**Kick-off: carton palletizing workstation**

Our customers pack goods in cartons and still stack them by hand. They want a collaborative palletizing workstation: a robot arm with its controls and a powered infeed conveyor, working beside people without a fence. They run it themselves over two shifts and pay for its repairs. A fitter must be able to change one joint on site with hand tools.

Needs:
- Cartons up to 20 kg. The standard one is 565 × 330 × 370 mm. Others are 200 to 345 mm wide and never shorter than 400 mm.
- Cartons arrive from the customer's line on rollers 575 mm above the floor.
- Two customer pallets, 1,200 × 1,200 × 150 mm, so that one can be changed while the other fills.
- Stacks up to 1.4 m above the floor.
- At least 7 standard cartons a minute to the farthest pallet corner while nobody is near. Sites may add an area scanner; without one it may run slower.
- Floor space of 4 × 4 m, with pallets and infeed.
- No more than 600 kg with two empty pallets. Lines get rearranged, so it must not need a foundation.
- Single-phase 230 V from a 16 A outlet, and air at 6 bar.
- Cardboard dust and the odd splash: IP54 for the arm.
- Customers own other grippers, so the arm must offer an ISO 9409-1-50-4-M6 tool face.
- Robot safety to ISO 10218 and ISO/TS 15066, with safety functions at PL d. The infeed follows EN 619.

We plan 300 a year. This is a mid-priced product: cost matters, but a stopped line costs the customer more than a good bearing.

We have a machine builder's usual shop for machining, sheet metal, welding, painting and assembly. Foundries, forges, moulders, extruders, electronics assemblers and suppliers of drives and controls are all within reach.

# The design

**Where the shoulder has to stand**

The pallets fix the arm. I set them either side of a narrow base, with their inner edges 387 mm from the arm's vertical axis. The centre of a standard carton in the far corner, about 10 mm inside the pallet's edges, is then 1,444 mm from that axis. The tool hangs 347 mm below the wrist, so the wrist works 867 mm above the floor for the first layer and 1,747 mm for a 1.4 m stack.

With the wrist's offsets taken off, the arm must span 1,276 mm horizontally. An arm mounted low, with its shoulder at 600 mm, would need √(1,276² + 1,147²) = 1,716 mm for the top layer. With the shoulder at 1,395 mm, the worst of these spans is the first layer, at 1,381 mm. Links of 850 and 740 mm give 1,590 mm, and no lift is needed. A carton of 200 × 400 mm and the same height, flush with the edges, lies farther out, at 1,540 mm, and needs 1,472 mm.

The pedestal stands in the lane between the pallets, which is free anyway. I put the cabinet there too, 350 mm wide, around the column. A cabinet outside the pallets would take the width from 3.61 m to at least 3.74 m.

Four axes could stack level cartons. I take six, because the roll axis lets the arm bank a carton by 8° in the swing. The price is two more small joints, but the last three are then one size and share spares.

**What each axis carries**

- **Shoulder.** At the far corner the carton alone asks 20 × 9.81 × 1.43 = 281 Nm. With the arm's own weight I estimate 635 Nm there and 740 Nm at full stretch, still to be tested. The motor gives 8.2 Nm × 120 × 0.75 = 738 Nm without a pause. The reducer is rated 586 Nm average and 802 Nm peak, so holding exceeds the average rating, though the cycle's cubic mean is estimated at 500 Nm.
- **Base.** Gravity puts no torque on it, but its crossed roller bearing takes the arm's whole tilting moment, which the supplier must confirm. Swinging 100° in 1.6 s takes 3.4 rad/s², or about 140 Nm for the carton. It shares the shoulder's joint.
- **Elbow.** The carton asks up to 20 × 9.81 × 0.892 = 175 Nm, and everything together about 305 Nm. The motor gives 396 Nm; the reducer is rated 281 Nm average and 459 Nm peak, so holding exceeds the average here too; the cycle's cubic mean is about 180 Nm.
- **Wrist.** The carton asks 30 Nm with the tool plumb and 47 Nm at 10° of tilt. With the gripper and joints I estimate 63 Nm of a rated 64, so the safety controller limits tilt to 10°. Gripper and joints must be weighed before release, and the limit lowered if they are heavier.
- **Roll.** At 10° it sees 18 Nm from the carton, of the same 64.
- **Tool.** It only turns the carton, about 2.4 Nm.

A larger shoulder reducer would be comfortable, but the shoulder's cap already sweeps 374 mm from the base axis, 13 mm short of a stack. I keep the size and limit the loaded speed by reach instead, to 35°/s for the shoulder at 1,450 mm.

**One joint in three sizes**

Cables outside the arm would catch on cartons, so every joint is hollow: strain wave reducer, frameless motor, spring brake and two encoders round a cable tube. The air hose lies on the axis, with the cores loose around it. The large motor runs at 2,400 rpm, where its back-EMF is 0.816 × 0.20 × 251 = 41 V, within a 48 V supply.

At 600 large, 300 medium and 900 small housings a year, a die-casting tool for each size is hard to recover, and milling from solid wastes most of the block. I choose sand castings in A356 with walls of 4 to 6 mm and 1.5° of draft, machined from three sides. The elbow adapter has the medium housing's outside with another core. Sleeves, caps, flanges and collars are turned from 6061, and rotor shafts from 42CrMo4.

The links are 6061 tubes, bonded and screwed into collars. The upper one is 110 × 4 mm, turned to 109 mm at its seats. There 740 Nm gives about 25 MPa. The 1,536 Nm at which the strongest shoulder brake slips, reducer friction included, gives 52 MPa, or about 155 MPa with a threefold rise at the screw holes, about two thirds of what 6061-T6 yields at. A cycle's peak of 745 Nm makes 75 MPa there, under the 97 MPa that it bears in fatigue.

**Holding cartons of any width**

A clamp needs room beside each carton, which a tight layer doesn't leave. I lift from above with a foam vacuum pad of 380 × 250 mm. At 0.6 bar below ambient, each 38 mm hole pulls 68 N. A standard carton covers all 24 holes, for 1,630 N. One 200 mm wide covers 12, for 816 N against its 196 N, and a check valve in each port shuts the open ones. The ejector sits in the gripper and keeps its grip during a stop.

**A base that is stiff but not heavy**

A 25 mm slab of the base's outline weighs about 302 kg, half of the whole allowance. A 6 mm deck on welded 5 mm walls, all S235, does the work at roughly 190 kg, side arms included. The column is 150 × 150 × 8 mm tube, chosen for stiffness: 740 Nm tilts its head by 0.2 mrad, or 0.4 mm at the carton.

The tipping line through the levelling feet lies 438 mm from the base axis. Base, column and cabinet weigh about 325 kg, with their centre of mass near that axis, which resists with some 1,400 Nm. Holding the arm takes up to 740 Nm, but a brake stop can put 1,536 Nm on the base. Whether the arm's own weight makes up for that has to be worked out; if not, the rear feet must stand wider. The side arms end in toes with a hole for an optional floor anchor. At 300 a year, laser-cut, folded and welded steel needs no dedicated forming tools.

**Fingers at the infeed**

Sixteen 50 mm rollers stand 104.8 mm apart, linked by chains behind a guard. A guide on two slotted arms is set to the carton's width. Each arm fills the gap between its two rollers to 2.4 mm at the narrowest.

**Building and repairing it**

Each drive is built on the bench and slides into its housing. The cabinet is lowered over the column without its wired plate, and screwed down from inside; the plate, 520 × 632 mm, then passes through the 560 × 660 mm service opening. The arm is built up joint by joint, with cores and hose threaded as it grows. The gripper is leak-tested and goes on with four screws. To change a joint, the fitter takes off the cap, draws the plugs, opens the hose's swivel elbow and removes the radial port screws.

**Check against the brief**

- 20 kg: met on motor torque over the pallet. At full stretch, beyond it, the shoulder is 2 Nm short, so a loaded arm must be kept from it. Reducer life over two shifts is to be tested.
- Carton widths 200 to 345 mm: met by the guide's slots; grip on dusty board is to be tested.
- Infeed at 575 mm: met, 550 + 25 mm.
- Two pallets: both have places; changing one while the other fills is to be tested with the site's scanner.
- Stack of 1.4 m: met on reach for the standard carton. A 200 × 400 mm one at the middle of the inner edge, with its top near 1.05 m, asks the wrist to come within 287 mm of the shoulder, and the elbow's 160° allows 297 mm. The arm would have to reach it leaning over backwards, a path to be worked out before release and tested. Paths over a full stack are to be tested too, and high cartons must not overhang the inner pallet edge.
- 7 a minute: the motion takes 7.0 s, leaving about 1.6 s to grip and release. Lowering peaks at 34.6°/s against the 35°/s limit, so the rate is to be tested. Without a scanner the tool is held to 250 mm/s.
- 4 × 4 m: met, 3.35 × 3.61 m.
- 600 kg: met by estimate, 480 to 545 kg; to be weighed.
- No foundation: stable by estimate while holding, not yet shown for a brake stop; to be tested unanchored.
- 230 V, 16 A: met, 2,500 W or 10.9 A. Air at 6 bar: the air unit and the hose's elbows are rated 10 bar, and hose, tool coupling and ejector must be ordered for at least 6 bar; what the hose's 4 mm bore leaves at the ejector has to be worked out.
- IP54: lip seals and the caps' O-rings are in place, but the spigots between the arm's pieces have no seal in the model yet. Each needs an O-ring or sealant; then to be tested.
- ISO 9409-1-50-4-M6: met, four M6 on a 50 mm circle round a 31.5 mm pilot.
- ISO 10218, ISO/TS 15066, PL d and EN 619: robot safety is missed until each joint has a fixed stop; the rest is to be assessed on the finished station.
- Joint change on site: to be timed.
- Mid-priced: not costed.

Two trade-offs remain. The joints have no hard stops, so software alone protects the cables from overwinding. A torn hose would drop the carton, so each joint must get a fixed stop before release; its strength has to be worked out, and it may cost a few degrees of travel. And in a power failure the brakes close on a moving arm, and the reducers' friction adds to them. At 75% efficiency, brakes of 10 Nm would make 10 × 120 / 0.75 = 1,600 Nm at the base and the shoulder, 5 Nm would make 800 Nm at the elbow, and 1.5 Nm would make 1.5 × 100 / 0.75 = 200 Nm at the last three joints. The reducers' emergency ratings are 1,530, 892 and 191 Nm. I therefore take brakes of 8, 4 and 1 Nm, which make 1,280, 640 and 133 Nm, all below the ratings. With springs a fifth stronger these become 1,536, 768 and 160 Nm, and the first is 6 Nm above its rating. The large brakes must therefore be ordered with no more than 9.5 Nm, which makes 1,520 Nm; the model's parts list still allows 9.6 Nm. With springs a fifth weaker, and no help from friction, they hold 768, 384 and 80 Nm against the 740, 305 and 63 Nm that the loaded arm asks. That spares the cabinet a buffer supply. All the same, such a stop is above the reducers' normal peaks and must stay rare, and the supplier has yet to confirm the emergency ratings. How far the arm runs on before it stands is to be tested.

The model below doesn't have the stops yet.

design.py (build123d, millimetres) builds the pieces and their assembly, and ends with product, the parts list, where each made piece names the folder of its shop programs. Its other words: bodies: what moves as one, the first standing still; joins: how the copies of a body hold; joints: a tree, each at 0 in the pose drawn; couples: gears, screws, belts and cables; cables: drawn only; order: each copy with the way it comes from, and how far; show: about six seconds of the product at work; yearly: how many are made in a year; spec: the ratings, loads, sizes and flows of such a product; drives: what moves each axis; tools: tool points with their payload. Part 1 of 5:

FILE: design.py
"""Collaborative palletizing workstation: a six-axis arm for 20 kg on its control cabinet, with base, pallet locators and infeed conveyor."""

import math
from collections import defaultdict, namedtuple

from build123d import *


# ---------------------------------------------------------------- the arm's skeleton
SHOULDER_Z, UPPER_ARM, FOREARM = 1395, 850, 740
TURN_GAP = 1  # from a housing's end to the piece that its output carries
SWING, RISE, DROP = -11, 40, 61.5
BASE_RANGE, SHOULDER_RANGE, ELBOW_RANGE, WRIST_RANGE = 175, 175, 160, 175  # each way; a first layer of cartons 100 high asks 115 of the shoulder
PAYLOAD = 20

# ---------------------------------------------------------------- fits and threads
SLIP, BOND, DOWEL_GRIP = 0.06, 0.06, 0.03  # on the diameter: a pilot's play, a glue line, a dowel's interference
LEAD_IN, DRAFT, CAST_R = 0.5, 1.5, 2.5
G18, G14 = 9.73, 13.16  # ISO 228 pipe threads
PITCH = {3: 0.5, 4: 0.7, 5: 0.8, 6: 1, 8: 1.25, 10: 1.5, 12: 1.75, 16: 2, 20: 1.5, 30: 1.5, 42: 1.5, G18: 0.907, G14: 1.337}
CLEAR = {3: 3.4, 4: 4.5, 5: 5.5, 6: 6.6, 8: 9, 10: 11, 12: 13.5}
HEAD = {3: 5.5, 4: 7, 5: 8.5, 6: 10, 8: 13, 10: 16, 12: 18}  # ISO 4762
SINK = 2.24  # ISO 10642: head over thread
CLINCH = {4: (5.4, 7.9), 5: (6.4, 8.7)}  # self-clinching nuts: shank and body
RIVET_NUT = {6: (9, 11, 18, 6.5), 8: (11, 13, 19, 8)}  # countersunk rivet nuts: body, head, length and thread


class JointSize:
    """One size of joint. Its axis is z, from the housing's output end toward the cap; the side port looks along +x."""

    def __init__(self, **sizes):
        vars(self).update(sizes)
        self.gear_z = self.out_z + self.gear_out  # the reducer's flange meets the motor sleeve
        self.seat_z = self.gear_z + self.sleeve_lip  # the sleeve meets the housing
        self.gear_end = self.gear_z + self.gear_depth
        self.input_z = self.out_z + self.gear_long - 1
        self.rotor_z = self.gear_end + 5.5  # the rotor reaches over the reducer's input hub
        self.stack_z = self.rotor_z + 2
        self.stack_end = self.stack_z + self.stack
        self.rotor_end = self.stack_end + 2
        self.bearing_z = self.stack_end + self.coil + 1.5
        self.bearing_end = self.bearing_z + self.bearing_w
        self.brake_z = self.bearing_end + 4
        self.brake_end = self.brake_z + self.brake_t
        self.code_z, self.code_end = self.brake_end + 1, self.brake_end + 7  # both encoder rings
        self.board_z = self.brake_end + STANDOFF
        self.ceiling = self.length + self.cap_t - self.cap_plate
        self.hub_seat = self.journal - 1
        self.nose_d, self.shaft_bore, self.nose_w = self.tube_bearing
        self.nose_end = self.code_z - 1.5
        self.nose_z = self.nose_end - self.nose_w
        self.rear_pcd = (self.rear_d + self.stator_d) / 2
        self.race_d = race(self.journal, self.bearing_d)
        self.seal_bore, self.seal_d, self.seal_w = self.seal
        self.land_d, self.land_end = self.seal_d - 0.6, self.out_z + 1.5
        self.socket_d = self.port_bore - 2 * self.port_grip
        self.lane = min(self.tube_bore / 2 - 2.6, 9)  # the hose lies on the axis, the trunk's loose cores so far from it
        self.stay_z = self.board_z + BOARD_T + STANDOFF
        self.hose_z = self.stay_z + EAR_T + UNION_D / 2
        self.motor_rpm = round(self.speed * self.ratio * 60 / 360)
        self.amps = math.ceil(self.peak / (self.ratio * GEAR_EFFICIENCY * self.torque_constant))  # the drive board's limit, rms


def race(bore, d):
    """The outside of a ball bearing's inner ring."""
    return bore + round(0.28 * (d - bore))


UNION_D, UNION_LEG, UNION_GRIP, UNION_EAR, EAR_T, STAY_W = 10.5, 15, 10, 11, 3, 9  # the swivel elbow that parts the hose under each cap, and its stay
STANDOFF, BOARD_T, RIM_DEPTH, CAP_SPIGOT, CAP_CORD, RIBS, BORE_STOCK = 15, 1.6, 12, 8, 1.8, 7, 2.5
GEAR_EFFICIENCY = 0.75  # of the strain wave reducers
RIM_LINE = (2, 0.5)  # the groove round a cap's plain half: width and depth
PRY_W, PRY_DEEP, PRY_H, PRY_ANGLES = 10, 6, 1.5, (135, 315)  # the notches under a cap's rim that take a flat blade
SEAL_Z, CLOCK_PIN, CLOCK_PROUD, CLOCK_Z, CLOCK_PLAY, SEAT_PIN = 2, (4, 6), 1.5, 5, 0.2, (3, 8)  # the lip seal's face; the pins that clock a spigot and the motor sleeve
# A drive board is concentric with the barrel. The motor socket's pegs: x and y from its middle, and diameter. The sockets: x, y and, if the plug lies flat, the way that its mouth looks
DriveBoard = namedtuple("DriveBoard", "name d x hole posts stay_posts pegs plugs")
LARGE_BOARD = DriveBoard("Large", 138, -10, 40, [(33, 33), (33, -33), (-33, 33), (-33, -33)], (0, 1), [(-3, -5.7, 3), (-3, 5.7, 3)], {
    "motor": (-58.5, 0, 180), "trunk in": (8, -53, 90), "trunk out": (38, -13, 0), "control in": (8, 56, None), "control out": (8, 48, None),
    "brake": (27, 47, None), "encoder": (29, -45, None), "thermistor": (-56, -33, None)})
# The elbow's barrel leaves no room ahead of a flat motor plug: this one stands upright, and is drawn straight out through the mouth
MEDIUM_BOARD = LARGE_BOARD._replace(name="Medium", pegs=[(4.8, 8.2, 1.8)], plugs={**LARGE_BOARD.plugs, "motor": (-58.5, 0, None), "trunk out": (46, 13, 180)})
SMALL_BOARD = DriveBoard("Small", 88, -4, 19, [(32, 0), (-8, 31), (-8, -31)], (1, 2), [], {
    "motor": (-37.5, 0, None), "trunk in": (25, -20, None), "trunk out": (17, -28, None), "control in": (8, 26, None), "control out": (8, 33.5, None),
    "brake": (31, 11, None), "encoder": (-23, -32, None), "thermistor": (-39, -15, None), "tool": (3, -36.5, None)})
LARGE = JointSize(
    name="Large", barrel=206, offset=11, neck=182, step=25, length=215, port_z=98, port_x=126, port_d=180,
    cap_t=16, cap_edge=5, rib_pitch=11, groove=6, groove_depth=4, cap_pcd=184, cap_m=4, cap_screw=16, cap_grip=9.5,
    wall=6, mouth=172, cap_plate=7, skirt=172, seal=(160, 174, 6), seat_t=14, out_z=8, web=12,  # housing and flange
    port_bore=164, spigot=22, port_grip=12, port_n=12, port_m=6, port_screw=20,
    gear=40, ratio=120, rated=586, peak=802, speed=120, gear_d=170, gear_t=14, gear_pcd=158, gear_m=6, gear_screw=35, gear_body=140, gear_depth=40, gear_out=30, gear_long=79,
    gear_bore=46, gear_shaft=55, out_d=134, out_pcd=122, out_n=16, out_m=6, out_screw=20, in_d=64, in_pcd=55, in_m=4, gear_grams=(4300, 1300, 600),
    stator_d=115, stack=50, coil=6.5, stator_rim=2.8, air_d=87, rotor_bore=72, slots=24, poles=28, torque=8.2, motor_peak=23, torque_constant=0.2, motor_lead=3, motor_grams=(1100, 380, 670),
    sleeve_d=146, sleeve_lip=6, rear_d=131, rear_n=6, rear_m=4, rear_screw=40, journal=70, bearing_d=90, bearing_w=10, waves=6, preload=120,
    brake_t=18, brake_torque=8, brake_grams=(850, 110), brake_watts=20, tube_d=44, tube_seat=42, tube_bore=38, tube_bearing=(50, 65, 7), reader_turn=180, board=LARGE_BOARD)
MEDIUM = JointSize(
    name="Medium", barrel=174, offset=10, neck=152, step=26, length=185, port_z=83, port_x=100, port_d=146,
    cap_t=14, cap_edge=4, rib_pitch=9.5, groove=5, groove_depth=3.5, cap_pcd=154, cap_m=4, cap_screw=16, cap_grip=9.5,
    wall=5.5, mouth=142, cap_plate=6, skirt=144, seal=(132, 146, 6), seat_t=12, out_z=7, web=9,  # housing and flange
    port_bore=132, spigot=18, port_grip=10, port_n=8, port_m=5, port_screw=16,
    gear=32, ratio=120, rated=281, peak=459, speed=120, gear_d=142, gear_t=11, gear_pcd=132, gear_m=5, gear_screw=25, gear_body=115, gear_depth=32.5, gear_out=25, gear_long=65.5,
    gear_bore=36, gear_shaft=44, out_d=110, out_pcd=100, out_n=16, out_m=5, out_screw=16, in_d=54, in_pcd=45, in_m=4, gear_grams=(2480, 760, 360),
    stator_d=100, stack=28, coil=6, stator_rim=2.6, air_d=75, rotor_bore=62, slots=24, poles=28, torque=4.4, motor_peak=12, torque_constant=0.19, motor_lead=2.4, motor_grams=(560, 220, 290),
    sleeve_d=121, sleeve_lip=5, rear_d=114, rear_n=6, rear_m=3, rear_screw=35, journal=60, bearing_d=78, bearing_w=10, waves=5, preload=90,
    brake_t=15, brake_torque=4, brake_grams=(540, 80), brake_watts=16, tube_d=34, tube_seat=32, tube_bore=28, tube_bearing=(45, 55, 6), reader_turn=180, board=MEDIUM_BOARD)
SMALL = JointSize(
    name="Small", barrel=112, offset=4, neck=98, step=30, length=162, port_z=88, port_x=63, port_d=96,
    cap_t=10, cap_edge=2.5, rib_pitch=5.5, groove=3, groove_depth=2.5, cap_pcd=100, cap_m=3, cap_screw=12, cap_grip=7,
    wall=4, mouth=92, cap_plate=5, skirt=93, seal=(82, 94, 5), seat_t=8, out_z=6, web=6,  # housing and flange
    port_bore=86, spigot=14, port_grip=8, port_n=8, port_m=4, port_screw=12,
    gear=20, ratio=100, rated=64, peak=107, speed=180, gear_d=92, gear_t=8, gear_pcd=85, gear_m=3, gear_screw=20, gear_body=74, gear_depth=25.5, gear_out=19, gear_long=51.5,
    gear_bore=21, gear_shaft=26, out_d=62, out_pcd=46, out_n=8, out_m=4, out_screw=12, in_d=34, in_pcd=27.5, in_m=3, gear_grams=(760, 230, 110),
    stator_d=68, stack=18, coil=5, stator_rim=2.2, air_d=51, rotor_bore=41, slots=18, poles=20, torque=1.2, motor_peak=3.4, torque_constant=0.15, motor_lead=1.8, motor_grams=(150, 65, 90),
    sleeve_d=79, sleeve_lip=4, rear_d=78, rear_n=4, rear_m=3, rear_screw=30, journal=40, bearing_d=52, bearing_w=7, waves=3, preload=45,
    brake_t=13, brake_torque=1, brake_grams=(240, 35), brake_watts=10, tube_d=20, tube_seat=19, tube_bore=16, tube_bearing=(25.4, 34.93, 4.76), reader_turn=0, board=SMALL_BOARD)
BOARD_NOTCH = (16, 14, 3)  # for the elbow motor's leads: length about the board's edge, width and corner radius
GEAR_SCREWS, ROTOR_SCREWS, SHAFT_WEB, LEAD_SLOT, READER_T, READER_PITCH, READER_GAP = 12, 6, 5, 10, 10.5, 12, 0.7
HUB_PITCH, HUB_RELIEF, HUB_SLOT = 0.75, 2, (3, 1.5)  # the encoder hub's thread and the slot for its key
# The heat bridge: its width, its foot and the standoff under it; from the middle, where its lands and its uprights begin and end
BRIDGE_W, BRIDGE_FOOT, BRIDGE_POST, BRIDGE_Y = 22, 7, 8, (29, 40, 52)
BOARD_PAD, CAP_PAD = (1, 0.8), (2, 1.5)  # thermal pads, free and squeezed
WAVE_T, WAVE_H, WAVE_FREE, STACK_PLAY = 0.5, 2, 4, 0.4  # the bearing's wave washer; the room for the stator's length

# ---------------------------------------------------------------- links and tool
UPPER_TUBE, FORE_TUBE, TUBE_WALL, TUBE_SCREWS = 110, 85, 4, 4
TUBE_STOCK = 1  # turned off the diameter where a collar is bonded on
Collar = namedtuple("Collar", "size tube stop outline screw_z screw_d m screw")  # outline: (diameter, z) above the port's face; the tube ends at stop
SHOULDER_COLLAR = Collar(LARGE, UPPER_TUBE, -3, [(172, 0), (172, 15), (152, 25)], 7.5, 172, 4, 35)
UPPER_COLLAR = Collar(MEDIUM, UPPER_TUBE, 0, [(142, 0), (142, 5), (130, 11), (130, 27), (124, 30)], 19, 130, 4, 14)
ELBOW_COLLAR = Collar(MEDIUM, FORE_TUBE, 0, [(142, 0), (142, 6), (100, 16), (100, 38), (96, 40)], 28, 100, 4, 12)
WRIST_COLLAR = Collar(SMALL, FORE_TUBE, 4, [(96, 0), (96, 60), (92, 62)], 34, 96, 4, 10)
FOOT_H, FOOT_FLOOR, FOOT_BORE, FOOT_PCD, FOOT_BOLTS, FOOT_DOWEL = 81, 12, 100, 130, 8, 8  # floor, bolts and dowels
FLANGE_OUT, FLANGE_D, FLANGE_PCD, FLANGE_PILOT, FLANGE_PIN = 24, 63, 50, 31.5, 6  # ISO 9409-1-50-4-M6
STEM_D, STEM_BORE, STEM_L, STEM_TOP, STEM_FOOT_D, STEM_FOOT, STEM_PCD = 35, 24, 185, 9, 80, 9, 62
GRIP_L, GRIP_W, GRIP_H, GRIP_R, LID_T, FOAM_T = 380, 250, 33, 4, 4, 12
GRIP_RIM, GRIP_FLOOR, GRIP_POST, GRIP_POSTS, GASKET_T, GASKET_GAP = 10, 4, 16, (60, 56), 1, 0.85
PORT_GRID, PORT_PITCH, VALVE_D, VALVE_H, FOAM_HOLE = (6, 4), 60, 12, 10, 38
# The ejector stands in a tray under the lid, shut off from the vacuum and open to the room: the tray's inside, middle, wall and floor, and its screws
BAY, BAY_X, BAY_WALL, BAY_FLOOR, BAY_SCREW_X, BAY_SCREW_Y = (208, 26, 21), 64, 10, 5, (-45, 45, 109, 173), 19
EJECTOR, EJECTOR_X, EJECTOR_SCREWS, EJECTOR_PORT = (110, 24, 21), 111, (48, 7.5), 15.5
FILTER_X, FILTER_D, EXHAUST_X, DUCT_D = -20, 18, 20, 10  # from the ejector's middle; its suction port lies under the filter
HATCH_L, HATCH_PLAY, HATCH_SCREWS, HATCH_VENT = 124, 0.5, 76, (52, 6)  # the window over it, and the flush cover's screws and vent
BOLT_SEAL_T = 1  # the lid bolts' sealing rings

COUPLING_NOSE, COUPLING_COLLAR, COUPLING_IN, STEM_PILOT = (12, 9), (28, 2), 14, 4  # the tool coupling's plug, in the stem

# Single cores of 6 and 2.5 mm2 in FEP, the control lead of six cores, and polyurethane hose 6 x 4
CORE_D, WRIST_CORE_D, CONTROL_LEAD_D, TOOL_LEAD_D, HOSE_D, HOSE_BORE, HOSE_BEND = 4, 2.8, 4.5, 4, 6, 4, 19
LANES, PORT_LANES = (300, 240, 90), (-6.5, -11, 7)  # where the two cores and the control lead lie: round the hose in a cable tube, and beside it in a port
PLUG_H, POWER_PLUG_H, MOTOR_PLUG_H, FLAT_PLUG = 12, 21, 25, (22, 6)  # where a lead leaves its mated plug: above the board; ahead of a flat socket's middle and above the board
PLUG_IN, FLAT_PLUG_IN = 6, 20  # a lead runs straight for so far inside its plug

# ---------------------------------------------------------------- base
DECK_Z, DECK_T, BASE_WALL, BASE_LOW = 200, 6, 5, 5
BASE_REAR, BEAM_REAR, BEAM_FRONT, BASE_W, BEAM_W = -860, 605, 885, 760, 1520
PAD, PAD_T, REAR_BAR_W, FRONT_BAR_W, FOOT_BAR_T, FOOT_BAR_Z, FRONT_FOOT = 340, 15, 90, 60, 16, 60, (745, 660)
REAR_FOOT, PLUG_HOLE, PLUG_D = (-810, 230), 60, 74
LEVEL_D, LEVEL_H, LEVEL_TOP, LOCK_NUT_H = 80, 28, 115, 8
LOCATOR, LOCATOR_WALL, LOCATOR_FROM, LOCATOR_TO, LOCATOR_Z = (60, 100), 4, 480, 1745, 143
LOCATOR_PLAY = 3  # to the beam's front wall, once the arm is screwed to its bracket
LOCATOR_HOLES, LOCATOR_PLUG, TOE_T, TOE_OUT, TOE_BLOCK = range(520, 1021, 100), (1690, 24), 5, 60, 70
SENSOR_AT, SENSOR_WINDOW, SENSOR_PLATE, SENSOR_T, SENSOR_EYE, HOLDER_SCREWS = (590, 110), (160, 90), (200, 124), 3, 24, (36, 36)
HOLDER = (86, 86, 4)  # carries the sensor behind its plate
DOCK_X, DOCK_L, DOCK_W, DOCK_TUBE, DOCK_SCREW_Y, TIE, TIE_SCREW_Y = 475, 250, 550, 25, 200, (60, 20), 18
PALLET, PALLET_H, PALLET_GAP = 1200, 150, 7

# ---------------------------------------------------------------- column and cabinet
COLUMN, COLUMN_WALL, COLUMN_PLATE, COLUMN_FOOT, COLUMN_BOLTS, HARNESS_HOLE = 150, 8, 20, (300, 280), (125, 115), 70
MOUNT, MOUNT_T, MOUNT_Z, MOUNT_BOLTS = 210, 30, 1185, 85
JUNCTION_L, JUNCTION_H, JUNCTION_SCREW_Y = 140, 60, 70
CAB_REAR, CAB_SEAM, CAB_FRONT, CAB_W, CAB_TOP, CAB_CHAMFER, SHEET = -830, 120, 335, 350, 1180, 25, 2
SLOPE_Z, SLOPE_X = 920, -555
CAB_FLANGE, CAB_SCREW_Y, CAB_SCREW_X = 26, 159, (-700, -455, -210)
DOOR_AT, DOOR, DOOR_LAP = (-455, 570), (560, 660), 20  # on the far side
HOOK_Y, HOOK_T, HOOK_NECK, HOOK_DROP, HOOK_OUT, HANDLE_Y, HANDLE = 225, 3, 15, 12, 10, 120, (120, 40, 10)  # what the service panel hangs by and is lifted by
SCREEN, SCREEN_AT, BUTTON_AT, BUTTON_PITCH, SWITCH_Z, PANEL_HOLE = (280, 170), 235, 87, 58, 726, 22.5
VENT, VENT_HOLE, VENT_SCREWS, LOUVRES, LOUVRE_PITCH, FAN, SIDE_VENT, REAR_VENT_Z = 160, 124, 140, 14, 9, 120, (-340, 1053), 330
LAMP_AT, FITTING_Y, FITTING_Z, AIR_Z, AIR_OUT, AIR_PITCH = (-480, 125), 118, (392, 473), 650, 44, 68
OUTLET_D, OUTLET_L = 14, 14  # the air unit's push-in fitting, inside the cabinet
SOCKET_X, INLET_Z, SAFETY_SOCKET_Z, RELEASE_Z = -780, 280, 345, 800  # on the far side
PANEL_X, PANEL_W, PANEL_LOW, PANEL_TOP, PANEL_T, PANEL_FOLD = -460, 520, 48, 680, 3, 27  # the electrical plate; heights from the deck
POST_D, POST_L, POST_X, POST_Y, UNIT_EAR, UNIT_EAR_T = 16, 35, 248, (285, 575), 12, 2  # its posts on the near wall; the units' flanges
EARTH_AT, EARTH_H, GLAND_H = (225, 545), 16, 23
RAIL_L, RAIL_Z = 480, (340, 480)  # EN 60715 top-hat rail 35 x 7.5
# Units screwed to the electrical plate: width, height, depth, and their middle on the plate
PLATE_UNITS = {"Arm supply": (280, 178, 64, 105, 160), "Controller": (190, 150, 60, -150, 160), "Mains filter": (100, 52, 42, 180, 610), "Shunt regulator": (200, 70, 45, -130, 610)}
# Units on the rails: width, height, depth, rail, and the middle of each copy
RAIL_UNITS = {"Breaker": (36, 84, 70, 0, [210]), "Control supply": (50, 120, 110, 0, [150]), "Arm breaker": (18, 84, 70, 0, [108]), "Contactor": (45, 78, 86, 0, [70, 15, -40]),
              "Safety relay": (45, 100, 112, 0, [-100]), "Fuse terminals": (18, 72, 56, 0, [-160]), "Terminal row": (120, 56, 46, 1, [140]), "Input output module": (110, 96, 68, 1, [-100]),
              "Safety controller": (90, 100, 112, 1, [15])}

# ---------------------------------------------------------------- conveyor
CONV_REAR, CONV_FRONT, CONV_W, RAIL_LOW, RAIL_TOP, NEAR_RAIL_T, FAR_RAIL_T = 855, 2490, 500, 490, 572, 10, 6
LEG, LEG_WALL, LEG_X, LEG_LOW, LEG_PLATE, LEG_CAP, BRACE, BRACE_WALL, BRACE_Z = 60, 4, (930, 2202), 75, 16, 4, 50, 3, 180
CHAIN_PITCH, TEETH, CHAIN_ROLLER, ROLLER_LINKS, CHAIN_Y = 9.525, 12, 6.35, 11, (220, 195)  # ISO 606 06B-1
DRIVE_LINKS, DRIVE_ANGLE = 15, 73  # the drive chain rises between the motor's upper screws, so that a key reaches all four with the chain on
ROLLERS, ROLLER_D, ROLLER_Z, LAST_ROLLER, ROLLER_FROM, ROLLER_TO, AXLE_D = 16, 50, 550, 2460, -236, 168, 12
AXLE_IN = 7.5  # how far an axle stands in its flat-bottomed seat in the near rail
GUIDE_T, GUIDE_H, GUIDE_REAR, GUIDE_Y, GUARD_T, GUARD_Z, GUARD_SKIRT = 12, 58, 890, 164, 3, 577, 55
GUARD_SLOT = 2  # how far a screw of the chain guard may travel in its slot
GUIDE_SLOT, GUIDE_BORE = 8, (8, 40)  # the same in a side guide, and the width and depth of the room for its head
MOTOR_Y, MOTOR_FRAME, MOTOR_L, MOTOR_SCREWS, DRIVE_REAR, DRIVE_LOW = 170, 110, 275, 88, 2270, 323
DRIVE_TOP, CHAIN_SET, PAN_Y, PAN_SLOT = 500, 8, 176, 30  # the motor's travel to tighten its chain; the pan under the roller chains
STOP_W, STOP_T, STOP_TOP, STOP_EYE = 300, 5, 602, 587
CARTON, CARTON_AT, CARTON_TAPE = (565, 330, 370), (1158, -9), 70
# The guide that is set to the carton's width at the pick point, below the green guides' top, and the slotted arms that carry it between the rollers
PICK_PLAY, PICK_T, PICK_Z, PICK_GAPS, PICK_WIDTHS, PICK_FOOT, PICK_SCREW = 5, 5, (579, 619), (1, 5), (200, 345), 42, 29
ARM_W, ARM_T, ARM_L, ARM_TOP = 50, 8, 210, 557  # an arm and the foot on it fill the gap between two rollers to under 5 mm on each side (EN 619)
# The hinge of the guide's wing: its place, how far it lies behind the face, a lug's length, and how far both strips end downstream of it
PIVOT_X, PIVOT_BACK, LUG_L, PIVOT_LAP = 1570, 24, 35, 10
WING_L, WING_TIP, WING_BEVEL = 400, 0.5, 15  # its tip is ground thin, so that no carton catches on it

# ---------------------------------------------------------------- what follows from them
UP = (Align.CENTER, Align.CENTER, Align.MIN)
X, Y, Z = Vector(1, 0, 0), Vector(0, 1, 0), Vector(0, 0, 1)
CLOCK_DEPTH = CLOCK_Z + CLOCK_PIN[0] / 2 + 1
WALL_H = DECK_Z - DECK_T - BASE_LOW
DECK_L, BEAM_L, BEAM_X = BEAM_REAR - BASE_REAR, BEAM_FRONT - BEAM_REAR, (BEAM_REAR + BEAM_FRONT) / 2
LOCATOR_X = BEAM_FRONT - BASE_WALL - LOCATOR_PLAY - LOCATOR[0] / 2
COLUMN_L = MOUNT_Z - DECK_Z - 2 * COLUMN_PLATE
JUNCTION_X = (MOUNT + JUNCTION_L) / 2
UPPER_L = UPPER_ARM - LARGE.port_x - SHOULDER_COLLAR.stop - MEDIUM.port_x - UPPER_COLLAR.stop
FORE_L = FOREARM - MEDIUM.port_x - ELBOW_COLLAR.stop - SMALL.port_x - WRIST_COLLAR.stop
ROLLER_PITCH, PITCH_R = ROLLER_LINKS * CHAIN_PITCH, CHAIN_PITCH / 2 / math.sin(math.pi / TEETH)
ROLLER_X = [LAST_ROLLER - ROLLER_PITCH * k for k in range(ROLLERS)][::-1]
GUIDE_SCREW_X = [x + ROLLER_PITCH / 2 for x in ROLLER_X[0::7] + ROLLER_X[3::8]]
MOTOR_X = LAST_ROLLER - DRIVE_LINKS * CHAIN_PITCH * math.cos(math.radians(DRIVE_ANGLE))
MOTOR_Z = ROLLER_Z - DRIVE_LINKS * CHAIN_PITCH * math.sin(math.radians(DRIVE_ANGLE))
LEG_Y, LEG_L = (CONV_W - LEG) / 2, RAIL_LOW - LEG_LOW - LEG_PLATE - LEG_CAP


# ================================================================ features that many pieces share
# A hole: its mouth, its direction, and kind "plain", "tapped" or "reamed". sink: a countersink's diameter; bore: a counterbore's diameter and depth.
Drilling = namedtuple("Drilling", "at along d depth kind blind sink bore")
# A turned piece: (diameter, z) along its outside and its inside, both rising, and its outer grooves (root diameter, from, to).
Turning = namedtuple("Turning", "outside inside grooves", defaults=[()])


def polar(angle):
    return Vector(math.cos(math.radians(angle)), math.sin(math.radians(angle)), 0)


def frame(origin, z=Z, x=X):
    return Location(Plane(origin=origin, x_dir=x, z_dir=z))


def point(place, *p):
    return (place * Pos(*p)).position


def way(place, direction):
    return point(place, direction) - place.position


def ring(pcd, count, z=0, start=0, x=0):
    return [polar(start + 360 * k / count) * (pcd / 2) + Vector(x, 0, z) for k in range(count)]


def corners(a, b, z=0, x=0, y=0):
    return [Vector(x + i * a, y + k * b, z) for i in (-1, 1) for k in (-1, 1)]


def holes(mouths, along, d, depth, kind="plain", blind=False, sink=0, bore=None):
    return [Drilling(Vector(p), Vector(along), d, depth, kind, blind, sink, bore) for p in mouths]


def tapped(mouths, along, m, depth, blind=False):
    return holes(mouths, along, m, depth, "tapped", blind)


def rivet_holes(mouths, along, m, wall):
    return holes(mouths, along, RIVET_NUT[m][0], wall, sink=RIVET_NUT[m][1])


def radial(d_out, z, count, d, depth, kind="plain", sink=0, place=Location()):
    """Holes toward the z axis of place, evenly spaced, half a space off x."""
    outward = [polar(360 * (k + 0.5) / count) for k in range(count)]
    return [Drilling(point(place, u * (d_out / 2) + Z * z), way(place, -u), d, depth, kind, False, sink, None) for u in outward]


def revolved(section):
    """The solid of a half section given as (diameter, z)."""
    with BuildPart() as body:
        with BuildSketch(Plane.XZ):
            Polygon(*[(d / 2, z) for d, z in section], align=None)
        revolve(axis=Axis.Z)
    return body.part


def hole_section(h):
    """A blind thread is drilled two pitches deeper, and a blind hole ends in the drill's point."""
    mouth = [(h.d, -0.5)]
    if h.sink:
        mouth = [(h.sink + 1, -0.5), (h.d, (h.sink - h.d) / 2)]
    if h.bore:
        mouth = [(h.bore[0], -0.5), (h.bore[0], h.bore[1]), (h.d, h.bore[1])]
    core, floor = (h.d - PITCH[h.d], h.depth + 2 * PITCH[h.d]) if h.kind == "tapped" else (round(h.d - 0.2, 1), h.depth + 1) if h.kind == "reamed" else (h.d, h.depth)
    end = [(h.d, h.depth + 0.3), (0, h.depth + 0.3)]
    if h.blind:
        end = ([(h.d, h.depth), (core, h.depth)] if core < h.d else []) + [(core, floor), (0, floor + 0.3 * core)]
    return [(0, -0.5), *mouth, *end]


def drill(drillings):
    """Cuts the holes into the part that is being built."""
    tools = [Location(Plane(h.at, z_dir=h.along)) * revolved(hole_section(h)) for h in drillings]
    add(tools, mode=Mode.SUBTRACT)


def broken(turning, size=LEAD_IN):
    """The same outline with a lead-in chamfer on each square outer corner."""
    loop = [Vector(d / 2, z) for d, z in turning.outside + turning.inside[::-1]]
    chains = ([], [])
    for k, p in enumerate(loop):
        back, ahead = loop[k - 1] - p, loop[(k + 1) % len(loop)] - p
        square = abs(back.dot(ahead)) < 1e-6 and ahead.cross(back).Z > 0 and p.X > 0
        c = min(size, 0.3 * back.length, 0.3 * ahead.length)
        points = [p + back.normalized() * c, p + ahead.normalized() * c] if square else [p]
        chains[k >= len(turning.outside)].extend((round(2 * q.X, 3), round(q.Y, 3)) for q in points)
    return Turning(chains[0], chains[1][::-1], turning.grooves)


def turned(turning, drillings=()):
    with BuildPart() as piece:
        add(revolved(turning.outside + turning.inside[::-1]))
        for root, z0, z1 in turning.grooves:
            add(revolved([(root, z0), (500, z0), (500, z1), (root, z1)]), mode=Mode.SUBTRACT)
        if drillings:
            drill(drillings)
    return piece.part


def washer(bore, d, z0, z1):
    return revolved([(bore, z0), (d, z0), (d, z1), (bore, z1)])


def strip(points, t, r):
    """The section of a bent sheet: the points run along one face, the metal lies to their left, r is the inside radius."""
    face = [Vector(p) for p in points]
    runs = [(b - a).normalized() for a, b in zip(face, face[1:])]
    lefts = [Z.cross(u) for u in runs]
    back = [face[0] + lefts[0] * t, *[p + (a + b) * (t / (1 + a.dot(b))) for p, a, b in zip(face[1:], lefts, lefts[1:])], face[-1] + lefts[-1] * t]
    with BuildSketch() as section:
        Polygon(*face, *back[::-1], align=None)
        for p, q, u, v in zip(face[1:], back[1:], runs, runs[1:]):
            outer, inner = (p, q) if u.cross(v).Z > 0 else (q, p)
            fillet(section.vertices().sort_by_distance(outer)[0], r + t)
            fillet(section.vertices().sort_by_distance(inner)[0], r)
    return section.sketch


def plate(length, width, t, drillings=(), windows=(), x=0, r=0):
    """A flat piece on z = 0 about (x, 0); windows are (x, y, length, width, corner radius)."""
    with BuildPart() as piece:
        with BuildSketch():
            with Locations((x, 0)):
                RectangleRounded(length, width, r) if r else Rectangle(length, width)
            for wx, wy, wl, ww, wr in windows:
                with Locations((wx, wy)):
                    RectangleRounded(wl, ww, wr, mode=Mode.SUBTRACT)
        extrude(amount=t)
        if drillings:
            drill(drillings)
    return piece.part


def box_tube(w, h, wall, length, drillings=(), mitred=False):
    """Hollow section along z from 0, w along x; a mitred one is that long on its middle line."""
    extra = w / 2 * mitred
    with BuildPart() as piece:
        with BuildSketch(Plane.XY.offset(-extra)):
            RectangleRounded(w, h, 1.5 * wall)
            RectangleRounded(w - 2 * wall, h - 2 * wall, 0.5 * wall, mode=Mode.SUBTRACT)
        extrude(amount=length + 2 * extra)
        if mitred:
            split(bisect_by=Plane((0, 0, 0), z_dir=(1, 0, 1)))
            split(bisect_by=Plane((0, 0, length), z_dir=(1, 0, -1)))
        if drillings:
            drill(drillings)
    return piece.part


def seal_groove(root, cord, z):
    return (root, z - 0.675 * cord, z + 0.675 * cord)


# ================================================================ joint housings and caps
def port_frame(j):
    """On the port's face, z outward."""
    return frame((j.port_x, 0, j.port_z), X, Z)


def port_holes(j):
    return radial(j.port_d, -j.spigot / 2, j.port_n, CLEAR[j.port_m], (j.port_d - j.port_bore) / 2 + 1, sink=SINK * j.port_m, place=port_frame(j))


def seat_holes(j):
    return tapped(ring(j.gear_pcd, GEAR_SCREWS, j.seat_z, 15), Z, j.gear_m, j.seat_t + 2.5) + holes([(j.gear_pcd / 2, 0, j.seat_z)], Z, SEAT_PIN[0] + 0.1, 5, blind=True)


def clock_slot(j, place):
    """In the wall of a spigot's bore, on +x; place lies on the bore's mouth, z outward."""
    with BuildPart() as slot:
        with BuildSketch():
            with Locations((j.port_bore / 2 + CLOCK_PROUD - 3, 0)):
                SlotCenterToCenter(6, CLOCK_PIN[0] + CLOCK_PLAY)
        extrude(amount=-CLOCK_DEPTH)
    return place * slot.part


def rim_holes(j):
    """Blind, since they lie outside the cap's seal."""
    return tapped(ring(j.cap_pcd, 4, j.length, x=-j.offset), -Z, j.cap_m, j.cap_screw - j.cap_grip + 1.5, blind=True)


def neck_holes(j):
    return radial(j.neck, j.spigot / 2, j.port_n, CLEAR[j.port_m], (j.neck - j.port_bore) / 2 + 1, sink=SINK * j.port_m)


def drum(d, z0, z1, x=0, r=0, blend=0):
    """A cast cylinder whose ends draw from the parting at y = 0, with both rims rounded by r, or the lower one by blend."""
    lean = d * math.tan(math.radians(DRAFT))
    with BuildPart() as body:
        with Locations((x, 0, z0 - 1)):
            Cylinder(d / 2, z1 - z0 + 2, align=UP)
        with BuildSketch(Plane.YZ):
            Polygon((0, z0), (d, z0 + lean), (d, z1 - lean), (0, z1), align=None)
        extrude(amount=d, both=True, mode=Mode.INTERSECT)
        rims = body.edges().filter_by(GeomType.LINE, reverse=True)
        if r:
            fillet(rims, r)
        elif blend:
            fillet(rims.filter_by_position(Axis.Z, z0, z0 + lean), blend)
        mirror(about=Plane.XZ)
    return body.part


def housing_skin(j, stock):
    """Barrel, neck and side port as cast, with stock on their three ends."""
    with BuildPart() as skin:
        add(drum(j.barrel, j.step, j.length + stock, -j.offset, blend=j.wall))
        add(drum(j.neck, -stock, j.step + 10))
        add(frame((0, 0, j.port_z), X, Z) * drum(j.port_d, -j.offset, j.port_x + stock))
    return skin.part


def housing_bores(j, adapter):
    """The machined bores at the output end: (diameter, depth)."""
    return [(j.port_bore, j.spigot + 1)] if adapter else [(j.seal_d, SEAL_Z + j.seal_w), (j.skirt, j.seat_z), (j.sleeve_d, j.seat_z + j.seat_t + 3)]


def housing_room(j, adapter, past):
    """What the sand core leaves hollow; it runs past the three openings."""
    floor = j.step + j.wall + 1 if adapter else j.seat_z + j.seat_t
    port = j.port_bore - 2 * BORE_STOCK
    with BuildPart() as room:
        add(frame((0, 0, j.port_z), X, Z) * drum(port, -j.offset, j.port_x + past))
        with BuildSketch(Plane.YZ.offset(-j.barrel)):  # the port passes over the seat ring
            lean = j.barrel * math.tan(math.radians(DRAFT))
            Polygon((0, floor), (-j.barrel, floor + lean), (-j.barrel, -1), (j.barrel, -1), (j.barrel, floor + lean), align=None)
        extrude(amount=j.barrel + j.neck / 2, mode=Mode.SUBTRACT)
        add(drum(j.barrel - 2 * j.wall, floor, j.length - RIM_DEPTH, -j.offset, CAST_R))
        add(drum(j.mouth - 2 * BORE_STOCK, j.port_z, j.length + past, -j.offset))
        for d, depth in housing_bores(j, adapter)[-2:-1]:
            add(drum(d - 2 * BORE_STOCK, -past, depth - BORE_STOCK, r=CAST_R))
        add(drum(housing_bores(j, adapter)[-1][0] - 2 * BORE_STOCK, -past, floor + 10))
    return room.part


def bore_section(d, depth):
    return [(0, -1), (d + 2 * LEAD_IN + 2, -1), (d, LEAD_IN), (d, depth), (0, depth)]


def port_depth(j):
    """The port is bored a little deeper than its spigot. Where that would leave a fin at the barrel's hollow, as on the wrists, it is bored right through."""
    hollow, face, blind = j.barrel / 2 - j.wall, j.port_x + j.offset, j.spigot + 1
    return blind if face - blind - hollow >= j.wall else math.ceil(face - math.sqrt(hollow ** 2 - (j.port_bore / 2) ** 2)) + 1


def housing(j, adapter=False):
    with BuildPart() as case:
        add(housing_skin(j, 6))
        add(housing_room(j, adapter, 12), mode=Mode.SUBTRACT)
        with Locations((j.port_x, 0, 0)):  # the three faces
            Box(2 * j.barrel, 2 * j.barrel, j.length, align=(Align.MAX, Align.CENTER, Align.MIN), mode=Mode.INTERSECT)
        for d, depth in housing_bores(j, adapter):
            add(revolved(bore_section(d, depth)), mode=Mode.SUBTRACT)
        add(frame((-j.offset, 0, j.length), -Z) * revolved(bore_section(j.mouth, RIM_DEPTH + 3)), mode=Mode.SUBTRACT)
        add(frame((j.port_x, 0, j.port_z), -X, Z) * revolved(bore_section(j.port_bore, port_depth(j))), mode=Mode.SUBTRACT)
        add([clock_slot(j, place) for place in [port_frame(j)] + [frame((0, 0, 0), -Z)] * adapter], mode=Mode.SUBTRACT)
        drill(port_holes(j) + rim_holes(j) + (neck_holes(j) if adapter else seat_holes(j)))
    return case.part


def cap_seal_d(j):
    return j.mouth - 3


def cap_turning(j):
    spigot, hollow, ceiling = j.mouth - 0.1, j.mouth - 10, j.cap_t - j.cap_plate
    return broken(Turning(
        [(spigot, -CAP_SPIGOT), (spigot, 0), (j.barrel, 0), (j.barrel, j.cap_t - j.cap_edge), (j.barrel - 2 * j.cap_edge, j.cap_t)],
        [(hollow, -CAP_SPIGOT), (hollow, ceiling), (0, ceiling), (0, j.cap_t)],
        [seal_groove(cap_seal_d(j), CAP_CORD, -CAP_SPIGOT / 2)]))


def cap_holes(j):
    return holes(ring(j.cap_pcd, 4, j.cap_t), -Z, CLEAR[j.cap_m], j.cap_t, bore=(2 * j.cap_m, j.cap_t - j.cap_grip))


def cap_grooves(j):
    """The middles of the cooling grooves, on the half toward the port."""
    return [j.cap_m + 2 + j.groove / 2 + k * j.rib_pitch for k in range(RIBS)]


def rim_line_r(j):
    return j.cap_pcd / 2 - j.cap_m - 3


def cap(j):
    with BuildPart() as lid:
        add(turned(cap_turning(j)))
        with BuildSketch(Plane.XY.offset(j.cap_t)):
            SlotArc(Edge.make_circle(rim_line_r(j), start_angle=90, end_angle=270), RIM_LINE[0])
        extrude(amount=-RIM_LINE[1], mode=Mode.SUBTRACT)
        with Locations(*[(x, 0, j.cap_t - j.groove_depth) for x in cap_grooves(j)]):
            Box(j.groove, j.barrel, j.cap_t, align=UP, mode=Mode.SUBTRACT)
        with BuildSketch():
            with Locations(*[Rot(0, 0, angle) * Pos(j.barrel / 2 - PRY_DEEP + PRY_W, 0) for angle in PRY_ANGLES]):
                SlotCenterToCenter(PRY_W, PRY_W)
        extrude(amount=PRY_H, mode=Mode.SUBTRACT)
        drill(cap_holes(j))
    return lid.part


# ================================================================ inside a joint
def gear_holes(j, z, depth):
    return holes(ring(j.gear_pcd, GEAR_SCREWS, z, 15), Z, CLEAR[j.gear_m], depth)


def rear_ring(j, z):
    return ring(j.rear_pcd, j.rear_n, z, 180 / j.rear_n)


def sleeve_turning(j):
    body, step_z = j.sleeve_d - SLIP, j.gear_end + 1
    rear = [(body, step_z + 5), (j.rear_d, step_z + 5), (j.rear_d, j.bearing_z)]
    front, ledge, stator = j.gear_body + SLIP, j.stator_d - 2 * j.stator_rim + 1.2, j.stator_d + BOND
    return broken(Turning(
        [(j.gear_d, j.gear_z), (j.gear_d, j.seat_z), (body, j.seat_z), *rear],
        [(front, j.gear_z), (front, step_z), (ledge, step_z), (ledge, j.stack_z), (stator, j.stack_z), (stator, j.bearing_z)]))


def sleeve_holes(j):
    pin = holes([(j.gear_pcd / 2, 0, j.gear_z)], Z, SEAT_PIN[0] - DOWEL_GRIP, j.sleeve_lip, "reamed")
    return gear_holes(j, j.gear_z, j.sleeve_lip) + pin + tapped(rear_ring(j, j.bearing_z), -Z, j.rear_m, 2 * j.rear_m + 1.5, blind=True)


def motor_sleeve(j):
    return turned(sleeve_turning(j), sleeve_holes(j))


def bearing_seat_turning(j):
    """Its thin spigot centres it in the sleeve and shuts the bonded stator in; the lip carries the wave washer."""
    front, lip_z = j.stack_end + STACK_PLAY, j.bearing_end + WAVE_H
    spigot, hollow, pocket, lip = j.stator_d, j.stator_d - 2 * j.stator_rim + 1.2, j.bearing_d + 0.02, j.bearing_d - 6
    return broken(Turning(
        [(spigot, front), (spigot, j.bearing_z), (j.rear_d, j.bearing_z), (j.rear_d, j.brake_z)],
        [(hollow, front), (hollow, j.bearing_z), (pocket, j.bearing_z), (pocket, lip_z), (lip, lip_z), (lip, j.brake_z)]), 0.3)


def bearing_seat_holes(j):
    return holes(rear_ring(j, j.brake_z), -Z, CLEAR[j.rear_m], j.brake_z - j.bearing_z)


def lead_slot(j):
    """The motor's leads leave through a slot on -x: the middle of its round end, and its floor."""
    return -(j.bearing_d / 2 + 2 + LEAD_SLOT / 2), j.stack_end + STACK_PLAY


def bearing_seat(j):
    x, floor = lead_slot(j)
    with BuildPart() as seat:
        add(turned(bearing_seat_turning(j), bearing_seat_holes(j)))
        with BuildSketch(Plane.XY.offset(floor)):
            with Locations((x - 20, 0)):
                SlotCenterToCenter(40, LEAD_SLOT)
        extrude(amount=j.brake_z - floor, mode=Mode.SUBTRACT)
    return seat.part


def shaft_turning(j):
    """The outer ring of the cable tube's bearing floats in its bore."""
    seat, journal, shoulder, z0, bore = j.rotor_bore - BOND, j.journal + 0.02, j.rotor_bore + 5, j.gear_end + 1.5, j.shaft_bore + 0.02
    return broken(Turning(
        [(shoulder, z0), (shoulder, j.rotor_z), (seat, j.rotor_z), (seat, j.bearing_z - 0.5), (journal, j.bearing_z - 0.5), (journal, j.bearing_end - 0.5), (j.hub_seat, j.bearing_end - 0.5), (j.hub_seat, j.code_end)],
        [(j.in_d + 0.03, z0), (j.in_d + 0.03, j.input_z), (j.gear_bore, j.input_z), (j.gear_bore, j.input_z + SHAFT_WEB), (bore, j.input_z + SHAFT_WEB), (bore, j.code_end)]), 0.3)


def shaft_holes(j):
    return holes(ring(j.in_pcd, ROTOR_SCREWS, j.input_z), Z, CLEAR[j.in_m], SHAFT_WEB)


def hub_flat(j):
    """The flat that drives the brake's hub and takes the encoder ring's set screw: its distance from the axis."""
    return j.hub_seat / 2 - 0.8


def rotor_shaft(j):
    with BuildPart() as shaft:
        add(turned(shaft_turning(j), shaft_holes(j)))
        with Locations((hub_flat(j), 0, j.bearing_end - 0.5)):
            Box(5, j.hub_seat, j.code_end, align=(Align.MIN, Align.CENTER, Align.MIN), mode=Mode.SUBTRACT)
    return shaft.part

def rotor_ring_turning(j):
    bore, d = j.rotor_bore, j.rotor_bore + 6
    return Turning([(d - 0.6, j.rotor_end), (d, j.rotor_end + 0.3), (d, j.bearing_z)], [(bore + 0.6, j.rotor_end), (bore, j.rotor_end + 0.3), (bore, j.bearing_z)],
                   [(j.race_d + 1, j.bearing_z - 1.5, j.bearing_z)])


def rotor_ring(j):
    return turned(rotor_ring_turning(j))


def cable_tube_turning(j):
    """Bonded into the output flange; the encoder hub is screwed on its rear end."""
    z0, seat, pilot, pilot_z = j.out_z - j.web, j.tube_seat - BOND, hub_pilot(j) - 0.04, j.nose_z - 1
    return broken(Turning(
        [(seat, z0), (seat, j.out_z), (j.tube_d, j.out_z), (j.tube_d, pilot_z - 1), (pilot, pilot_z), (pilot, j.code_z), (j.tube_seat, j.code_z), (j.tube_seat, j.code_end)],
        [(j.tube_bore, z0), (j.tube_bore, j.code_end)], [(j.tube_seat - 1, j.code_z, j.code_z + HUB_RELIEF)]), 0.3)


def hub_pilot(j):
    return j.tube_d - 0.2


def cable_tube(j):
    return turned(cable_tube_turning(j))


def code_seat(j):
    return math.floor(j.nose_d)


def encoder_hub_turning(j):
    """It carries the output encoder's ring and the bearing that keeps the tube true, and unscrews with both."""
    nose, collar = j.nose_d + 0.01, race(j.nose_d, j.shaft_bore)
    return Turning([(nose - 0.6, j.nose_z), (nose, j.nose_z + 0.3), (nose, j.nose_end), (collar, j.nose_end), (collar, j.code_end)],
                   [(hub_pilot(j) + 0.6, j.nose_z), (hub_pilot(j), j.nose_z + 0.3), (hub_pilot(j), j.code_z), (j.tube_seat, j.code_z), (j.tube_seat, j.code_end)],
                   [(code_seat(j) - BOND, j.code_z, j.code_end)])


def encoder_hub(j):
    with BuildPart() as hub:
        add(turned(encoder_hub_turning(j)))
        with Locations((0, 0, j.code_end)):
            Box(2 * j.nose_d, HUB_SLOT[0], 2 * HUB_SLOT[1], mode=Mode.SUBTRACT)
    return hub.part


def seal_land(j):
    """A rim that shields the lip seal, and the hard anodised land that its lip runs on."""
    rim = SEAL_Z - 0.5
    return [(j.land_d, rim), (j.seal_bore, rim), (j.seal_bore, j.land_end - 1.5), (j.seal_bore - 1.2, j.land_end)]


def flange_turning(j):
    spigot, z0, web_z, pilot = j.port_bore - SLIP, -TURN_GAP - j.spigot, j.out_z - j.web, j.out_d + SLIP
    return broken(Turning(
        [(spigot, z0), (spigot, -TURN_GAP), (j.land_d, -TURN_GAP), *seal_land(j)],
        [(j.socket_d, z0), (j.socket_d, web_z), (j.tube_seat, web_z), (j.tube_seat, j.out_z), (pilot, j.out_z), (pilot, j.land_end)]))


def output_ring(j, z):
    return ring(j.out_pcd, j.out_n, z, 180 / j.out_n)


def clock_hole(j, face):
    return holes([((j.port_bore - SLIP) / 2, 0, face - CLOCK_Z)], -X, CLOCK_PIN[0] - DOWEL_GRIP, CLOCK_PIN[1] - CLOCK_PROUD, "reamed", blind=True)


def spigot_holes(j, face):
    """The radial threads and the clocking pin's hole of a spigot whose shoulder lies at z = face."""
    return radial(j.port_bore - SLIP, face - j.spigot / 2, j.port_n, j.port_m, j.port_grip + 0.5, "tapped") + clock_hole(j, face)


def flange_holes(j):
    return holes(output_ring(j, j.out_z), -Z, CLEAR[j.out_m], j.web)


def output_flange(j):
    return turned(flange_turning(j), flange_holes(j) + spigot_holes(j, -TURN_GAP))


def board_holes(j):
    return holes([(x, y, BOARD_T) for x, y in j.board.posts], -Z, 3.2, BOARD_T)


BRIDGE_POSTS = LARGE_BOARD.posts[2:]
BRIDGE_X, UPRIGHT_T, UPRIGHT_Y = BRIDGE_POSTS[0][0], BRIDGE_Y[2] - BRIDGE_Y[1], (BRIDGE_Y[1] + BRIDGE_Y[2]) / 2
BRIDGE_WINDOWS = [(BRIDGE_X, s * UPRIGHT_Y, BRIDGE_W + 2, UPRIGHT_T + 2, 1.5) for s in (-1, 1)]
BRIDGE_HOLES = holes([(0, y, BRIDGE_FOOT) for _, y in BRIDGE_POSTS], -Z, CLEAR[3], BRIDGE_FOOT)


def board_windows(b):
    """Two pass the heat bridge. The elbow's board fills its housing's mouth, so the motor's leads hang in a notch while it goes in."""
    return BRIDGE_WINDOWS * (b is not SMALL_BOARD) + [(b.x - b.d / 2, 0, *BOARD_NOTCH)] * (b is MEDIUM_BOARD)


def board_outline(b):
    with BuildSketch() as outline:
        with Locations((b.x, 0)):
            Circle(b.d / 2)
        Circle(b.hole / 2, mode=Mode.SUBTRACT)
        for x, y, *window in board_windows(b):
            with Locations((x, y)):
                RectangleRounded(*window, mode=Mode.SUBTRACT)
    return outline.sketch


def drive_board(j):
    b, (plug_x, *_) = j.board, j.board.plugs["motor"]
    with BuildPart() as board:
        extrude(board_outline(b), amount=BOARD_T)
        drill(board_holes(j) + [h for x, y, d in b.pegs for h in holes([(plug_x + x, y, 0)], Z, d, BOARD_T)])
    return board.part


def bridge_height(j):
    return j.ceiling - CAP_PAD[1] - j.brake_end - BRIDGE_POST


def heat_bridge(j):
    """It lies under the power transistors, and rises through the board to the cap. The board bears on its two lands."""
    land, upright, end = BRIDGE_Y
    with BuildPart() as bridge:
        Box(BRIDGE_W, 2 * end, bridge_height(j), align=UP)
        for half, z in ((upright, BRIDGE_FOOT), (land, BRIDGE_FOOT - BOARD_PAD[1])):
            with Locations((0, 0, z)):
                Box(BRIDGE_W, 2 * half, bridge_height(j), align=UP, mode=Mode.SUBTRACT)
        drill(BRIDGE_HOLES)
    return bridge.part


def make_board_thermal_pad():
    return plate(BRIDGE_W, 2 * BRIDGE_Y[0] - 1, BOARD_PAD[0])


def make_cap_thermal_pad():
    return plate(BRIDGE_W, UPRIGHT_T, CAP_PAD[0])


def stay_holes(j):
    """Two for the standoffs that carry it; then a thread for the hose elbow's ear and a hole for its leg."""
    posts = [(*j.board.posts[k], EAR_T) for k in j.board.stay_posts]
    return holes(posts, -Z, CLEAR[3], EAR_T) + tapped([(-UNION_EAR, 0, EAR_T)], -Z, 3, EAR_T) + holes([(0, 0, EAR_T)], -Z, UNION_D, EAR_T)


def hose_stay(j):
    """Holds the swivel elbow on the joint's axis; the trunk's cores are tied to its arms."""
    with BuildPart() as stay:
        with BuildSketch():
            Circle(UNION_D / 2 + 5)
            for end in [Vector(h.at.X, h.at.Y) for h in stay_holes(j)[:3]]:
                SlotCenterPoint(end / 2, end, STAY_W)
        extrude(amount=EAR_T)
        drill(stay_holes(j))
    return stay.part


# ================================================================ units that are bought for a joint
def reducer_case(j):
    front, rear, flange = j.out_z + 2.5, j.gear_end, j.gear_z - j.gear_t
    return turned(broken(Turning(
        [(j.gear_body, front), (j.gear_body, flange), (j.gear_d, flange), (j.gear_d, j.gear_z), (j.gear_body, j.gear_z), (j.gear_body, rear)],
        [(j.out_d + 0.6, front), (j.out_d + 0.6, j.gear_z - 2), (j.gear_shaft + 0.6, j.gear_z - 2), (j.gear_shaft + 0.6, rear)])), gear_holes(j, flange, j.gear_t))


def output_threads(j):
    return tapped(output_ring(j, j.out_z), Z, j.out_m, 2 * j.out_m, blind=True)


def reducer_output(j):
    bore, rear = j.gear_shaft + 0.6, j.gear_z - 2.3
    return turned(broken(Turning([(j.out_d, j.out_z), (j.out_d, rear)], [(bore, j.out_z), (bore, rear)])), output_threads(j))


def input_threads(j):
    return tapped(ring(j.in_pcd, ROTOR_SCREWS, j.input_z), -Z, j.in_m, 5.5)


def wave_generator(j):
    front, hub = j.out_z + 1, j.gear_end + 0.1
    return turned(broken(Turning([(j.gear_shaft, front), (j.gear_shaft, hub), (j.in_d, hub), (j.in_d, j.input_z)], [(j.gear_bore, front), (j.gear_bore, j.input_z)]), 0.3), input_threads(j))


def stator(j):
    with BuildPart() as stack:
        add(washer(j.air_d, j.stator_d, j.stack_z, j.stack_end))
        with Locations((0, 0, j.stack_z)):
            with PolarLocations(j.air_d / 2, j.slots):
                Box(2.4, 1.2, j.stack, align=UP, mode=Mode.SUBTRACT)  # slot mouths between the teeth
    return stack.part


def windings(j):
    inner, outer, c = j.air_d + 2.6, j.stator_d - 2 * j.stator_rim, 0.3 * j.coil
    with BuildPart() as coils:
        for z, s in ((j.stack_z, -1), (j.stack_end, 1)):
            top = z + s * j.coil
            add(revolved([(inner, z), (outer, z), (outer, top - s * c), (outer - 2 * c, top), (inner + 2 * c, top), (inner, top - s * c)]))
    return coils.part


def rotor(j):
    outer = j.air_d - 1.2
    with BuildPart() as magnets:
        add(washer(j.rotor_bore, outer, j.rotor_z, j.rotor_end))
        with Locations((0, 0, j.rotor_z)):
            with PolarLocations(outer / 2, j.poles):
                Box((outer - j.rotor_bore) / 2, 0.5, j.rotor_end - j.rotor_z, align=UP, mode=Mode.SUBTRACT)  # between the magnets
    return magnets.part


def inner_ring(bore, d, z0, z1):
    track = (z1 - z0) / 3
    return turned(broken(Turning([(race(bore, d), z0), (race(bore, d), z1)], [(bore, z0), (bore, z1)], [(race(bore, d) - 1, z0 + track, z1 - track)]), 0.3))


def outer_ring(bore, d, z0, z1):
    """With its seals, and the row of balls that runs in the inner ring's track."""
    shield, inside, track = race(bore, d) + 0.2, d - (race(bore, d) - bore), (z1 - z0) / 3 + 0.05
    with BuildPart() as outer:
        add(turned(broken(Turning([(d, z0), (d, z1)], [(inside, z0), (inside, z0 + 0.6), (shield, z0 + 0.6), (shield, z1 - 0.6), (inside, z1 - 0.6), (inside, z1)]), 0.3)))
        add(washer(shield - 1.1, inside, z0 + track, z1 - track))
    return outer.part


def bearing_inner(j):
    return inner_ring(j.journal, j.bearing_d, j.bearing_z, j.bearing_end)


def bearing_outer(j):
    return outer_ring(j.journal, j.bearing_d, j.bearing_z, j.bearing_end)


def tube_bearing_inner(j):
    return inner_ring(j.nose_d, j.shaft_bore, j.nose_z, j.nose_end)


def tube_bearing_outer(j):
    return outer_ring(j.nose_d, j.shaft_bore, j.nose_z, j.nose_end)


def lip_seal(j):
    """Its case sits in the housing; the lip is drawn into the land that it runs on."""
    d, bore, z0, z1 = j.seal_d, j.seal_bore, SEAL_Z, SEAL_Z + j.seal_w
    return revolved([(d - 0.6, z0), (d, z0 + 0.3), (d, z1), (d - 3, z1), (d - 3, z0 + 1.5), (bore + 4.5, z0 + 1.5), (bore + 3.5, z1 - 1), (bore + 1, z1 - 1), (bore - 0.3, z1 - 2), (bore + 2, z0)])


def wave_washer(j):
    """At its working height."""
    def rim(d):
        swing = (WAVE_H - WAVE_T) / 2
        return Edge.make_spline([polar(a) * (d / 2) + Z * (j.bearing_end + swing + swing * polar(j.waves * a).X) for a in range(0, 360, 30 // j.waves)], periodic=True)

    with BuildPart() as spring:
        extrude(Face.make_surface_from_curves(rim(j.bearing_d - 6), rim(j.bearing_d - 0.6)), amount=WAVE_T, dir=Z)
    return spring.part


def reader_x(j):
    return -(j.hub_seat / 2 + 10.5)


def brake_threads(j):
    reader = [point(Rot(0, 0, j.reader_turn), h.at.X, h.at.Y, j.brake_end) for h in reader_holes(j)]
    return tapped([(x, y, j.brake_end) for x, y in j.board.posts] + reader, -Z, 3, 6.5)


def brake_holes(j):
    return holes(rear_ring(j, j.brake_end), -Z, CLEAR[j.rear_m], j.brake_t)


def lead_notch(j):
    """The floor of the notch on -x in the brake's rim, in which the motor's leads pass the housing's seat ring."""
    return 3 - j.rear_pcd / 2


def brake_body(j):
    """Coil, springs and armature; the disc runs in the slot near its front."""
    bore, slot, z = j.race_d + 1, j.rear_pcd - 8, j.brake_z + 2
    with BuildPart() as brake:
        add(turned(Turning([(j.rear_d, j.brake_z), (j.rear_d, j.brake_end)], [(bore, j.brake_z), (bore, z), (slot, z), (slot, z + 3), (bore, z + 3), (bore, j.brake_end)],
                           [(j.rear_d - 0.6, z, z + 3)]), brake_holes(j) + brake_threads(j)))
        with Locations((lead_notch(j), 0, j.brake_z)):
            Box(20, LEAD_SLOT, j.brake_t, align=(Align.MAX, Align.CENTER, Align.MIN), mode=Mode.SUBTRACT)
    return brake.part


def brake_disc(j):
    d, z = j.rear_pcd - 9, j.brake_z + 2.2
    with BuildPart() as disc:
        add(revolved([(0, j.bearing_end), (j.race_d, j.bearing_end), (j.race_d, z), (d, z), (d, z + 2.6), (j.race_d, z + 2.6), (j.race_d, j.code_z), (0, j.code_z)]))
        with BuildSketch():
            Circle((j.hub_seat + SLIP) / 2)
            with Locations((hub_flat(j) + SLIP / 2, 0)):
                Rectangle(5, j.hub_seat, align=(Align.MIN, Align.CENTER), mode=Mode.SUBTRACT)
        extrude(amount=j.code_end, mode=Mode.SUBTRACT)
    return disc.part


def ring_thread(j):
    return tapped([(j.hub_seat / 2 + 6, 0, (j.code_z + j.code_end) / 2)], -X, 3, 6)


def motor_encoder_ring(j):
    return turned(Turning([(j.hub_seat + 12, j.code_z), (j.hub_seat + 12, j.code_end)], [(j.hub_seat + 0.03, j.code_z), (j.hub_seat + 0.03, j.code_end)]), ring_thread(j))


def output_encoder_ring(j):
    return washer(code_seat(j), round(j.shaft_bore) - 3, j.code_z, j.code_end)


def reader_holes(j):
    return holes([(reader_x(j), s * READER_PITCH / 2, j.brake_end + READER_T) for s in (-1, 1)], -Z, CLEAR[3], READER_T)


def encoder_head(j):
    """One head reaches over both rings."""
    back, foot, tip, top = reader_x(j) - 3, reader_x(j) + 4, -code_seat(j) / 2, j.brake_end + READER_T
    with BuildPart() as head:
        with BuildSketch(Plane.XZ):
            Polygon((back, j.brake_end), (foot, j.brake_end), (foot, j.code_end + READER_GAP), (tip, j.code_end + READER_GAP), (tip, top), (back, top), align=None)
        extrude(amount=READER_PITCH / 2 + 4, both=True)
        drill(reader_holes(j))
    return head.part


# ================================================================ links, foot and tool
def collar_turning(c):
    j, socket, top = c.size, c.tube - TUBE_STOCK + 2 * BOND, c.outline[-1][1]
    spigot, ledge = j.port_bore - SLIP, c.tube - 2 * TUBE_WALL
    hollow = [(j.socket_d, -j.spigot), (j.socket_d, c.stop - 3), (ledge, c.stop - 3), (ledge, c.stop)] if j.socket_d > ledge else [(j.socket_d, -j.spigot), (j.socket_d, c.stop)]
    return broken(Turning([(spigot, -j.spigot), (spigot, 0), *c.outline], [*hollow, (socket, c.stop), (socket, top)]))


def collar_holes(c):
    return radial(c.screw_d, c.screw_z, TUBE_SCREWS, CLEAR[c.m], (c.screw_d - c.tube + TUBE_STOCK) / 2 + 0.5, sink=SINK * c.m)


def collar(c):
    return turned(collar_turning(c), spigot_holes(c.size, 0) + collar_holes(c))


def link_holes(length, first, last):
    ends = ((first, first.screw_z - first.stop), (last, length - last.screw_z + last.stop))
    return [h for c, z in ends for h in radial(c.tube - TUBE_STOCK, z, TUBE_SCREWS, c.m, TUBE_WALL, "tapped")]
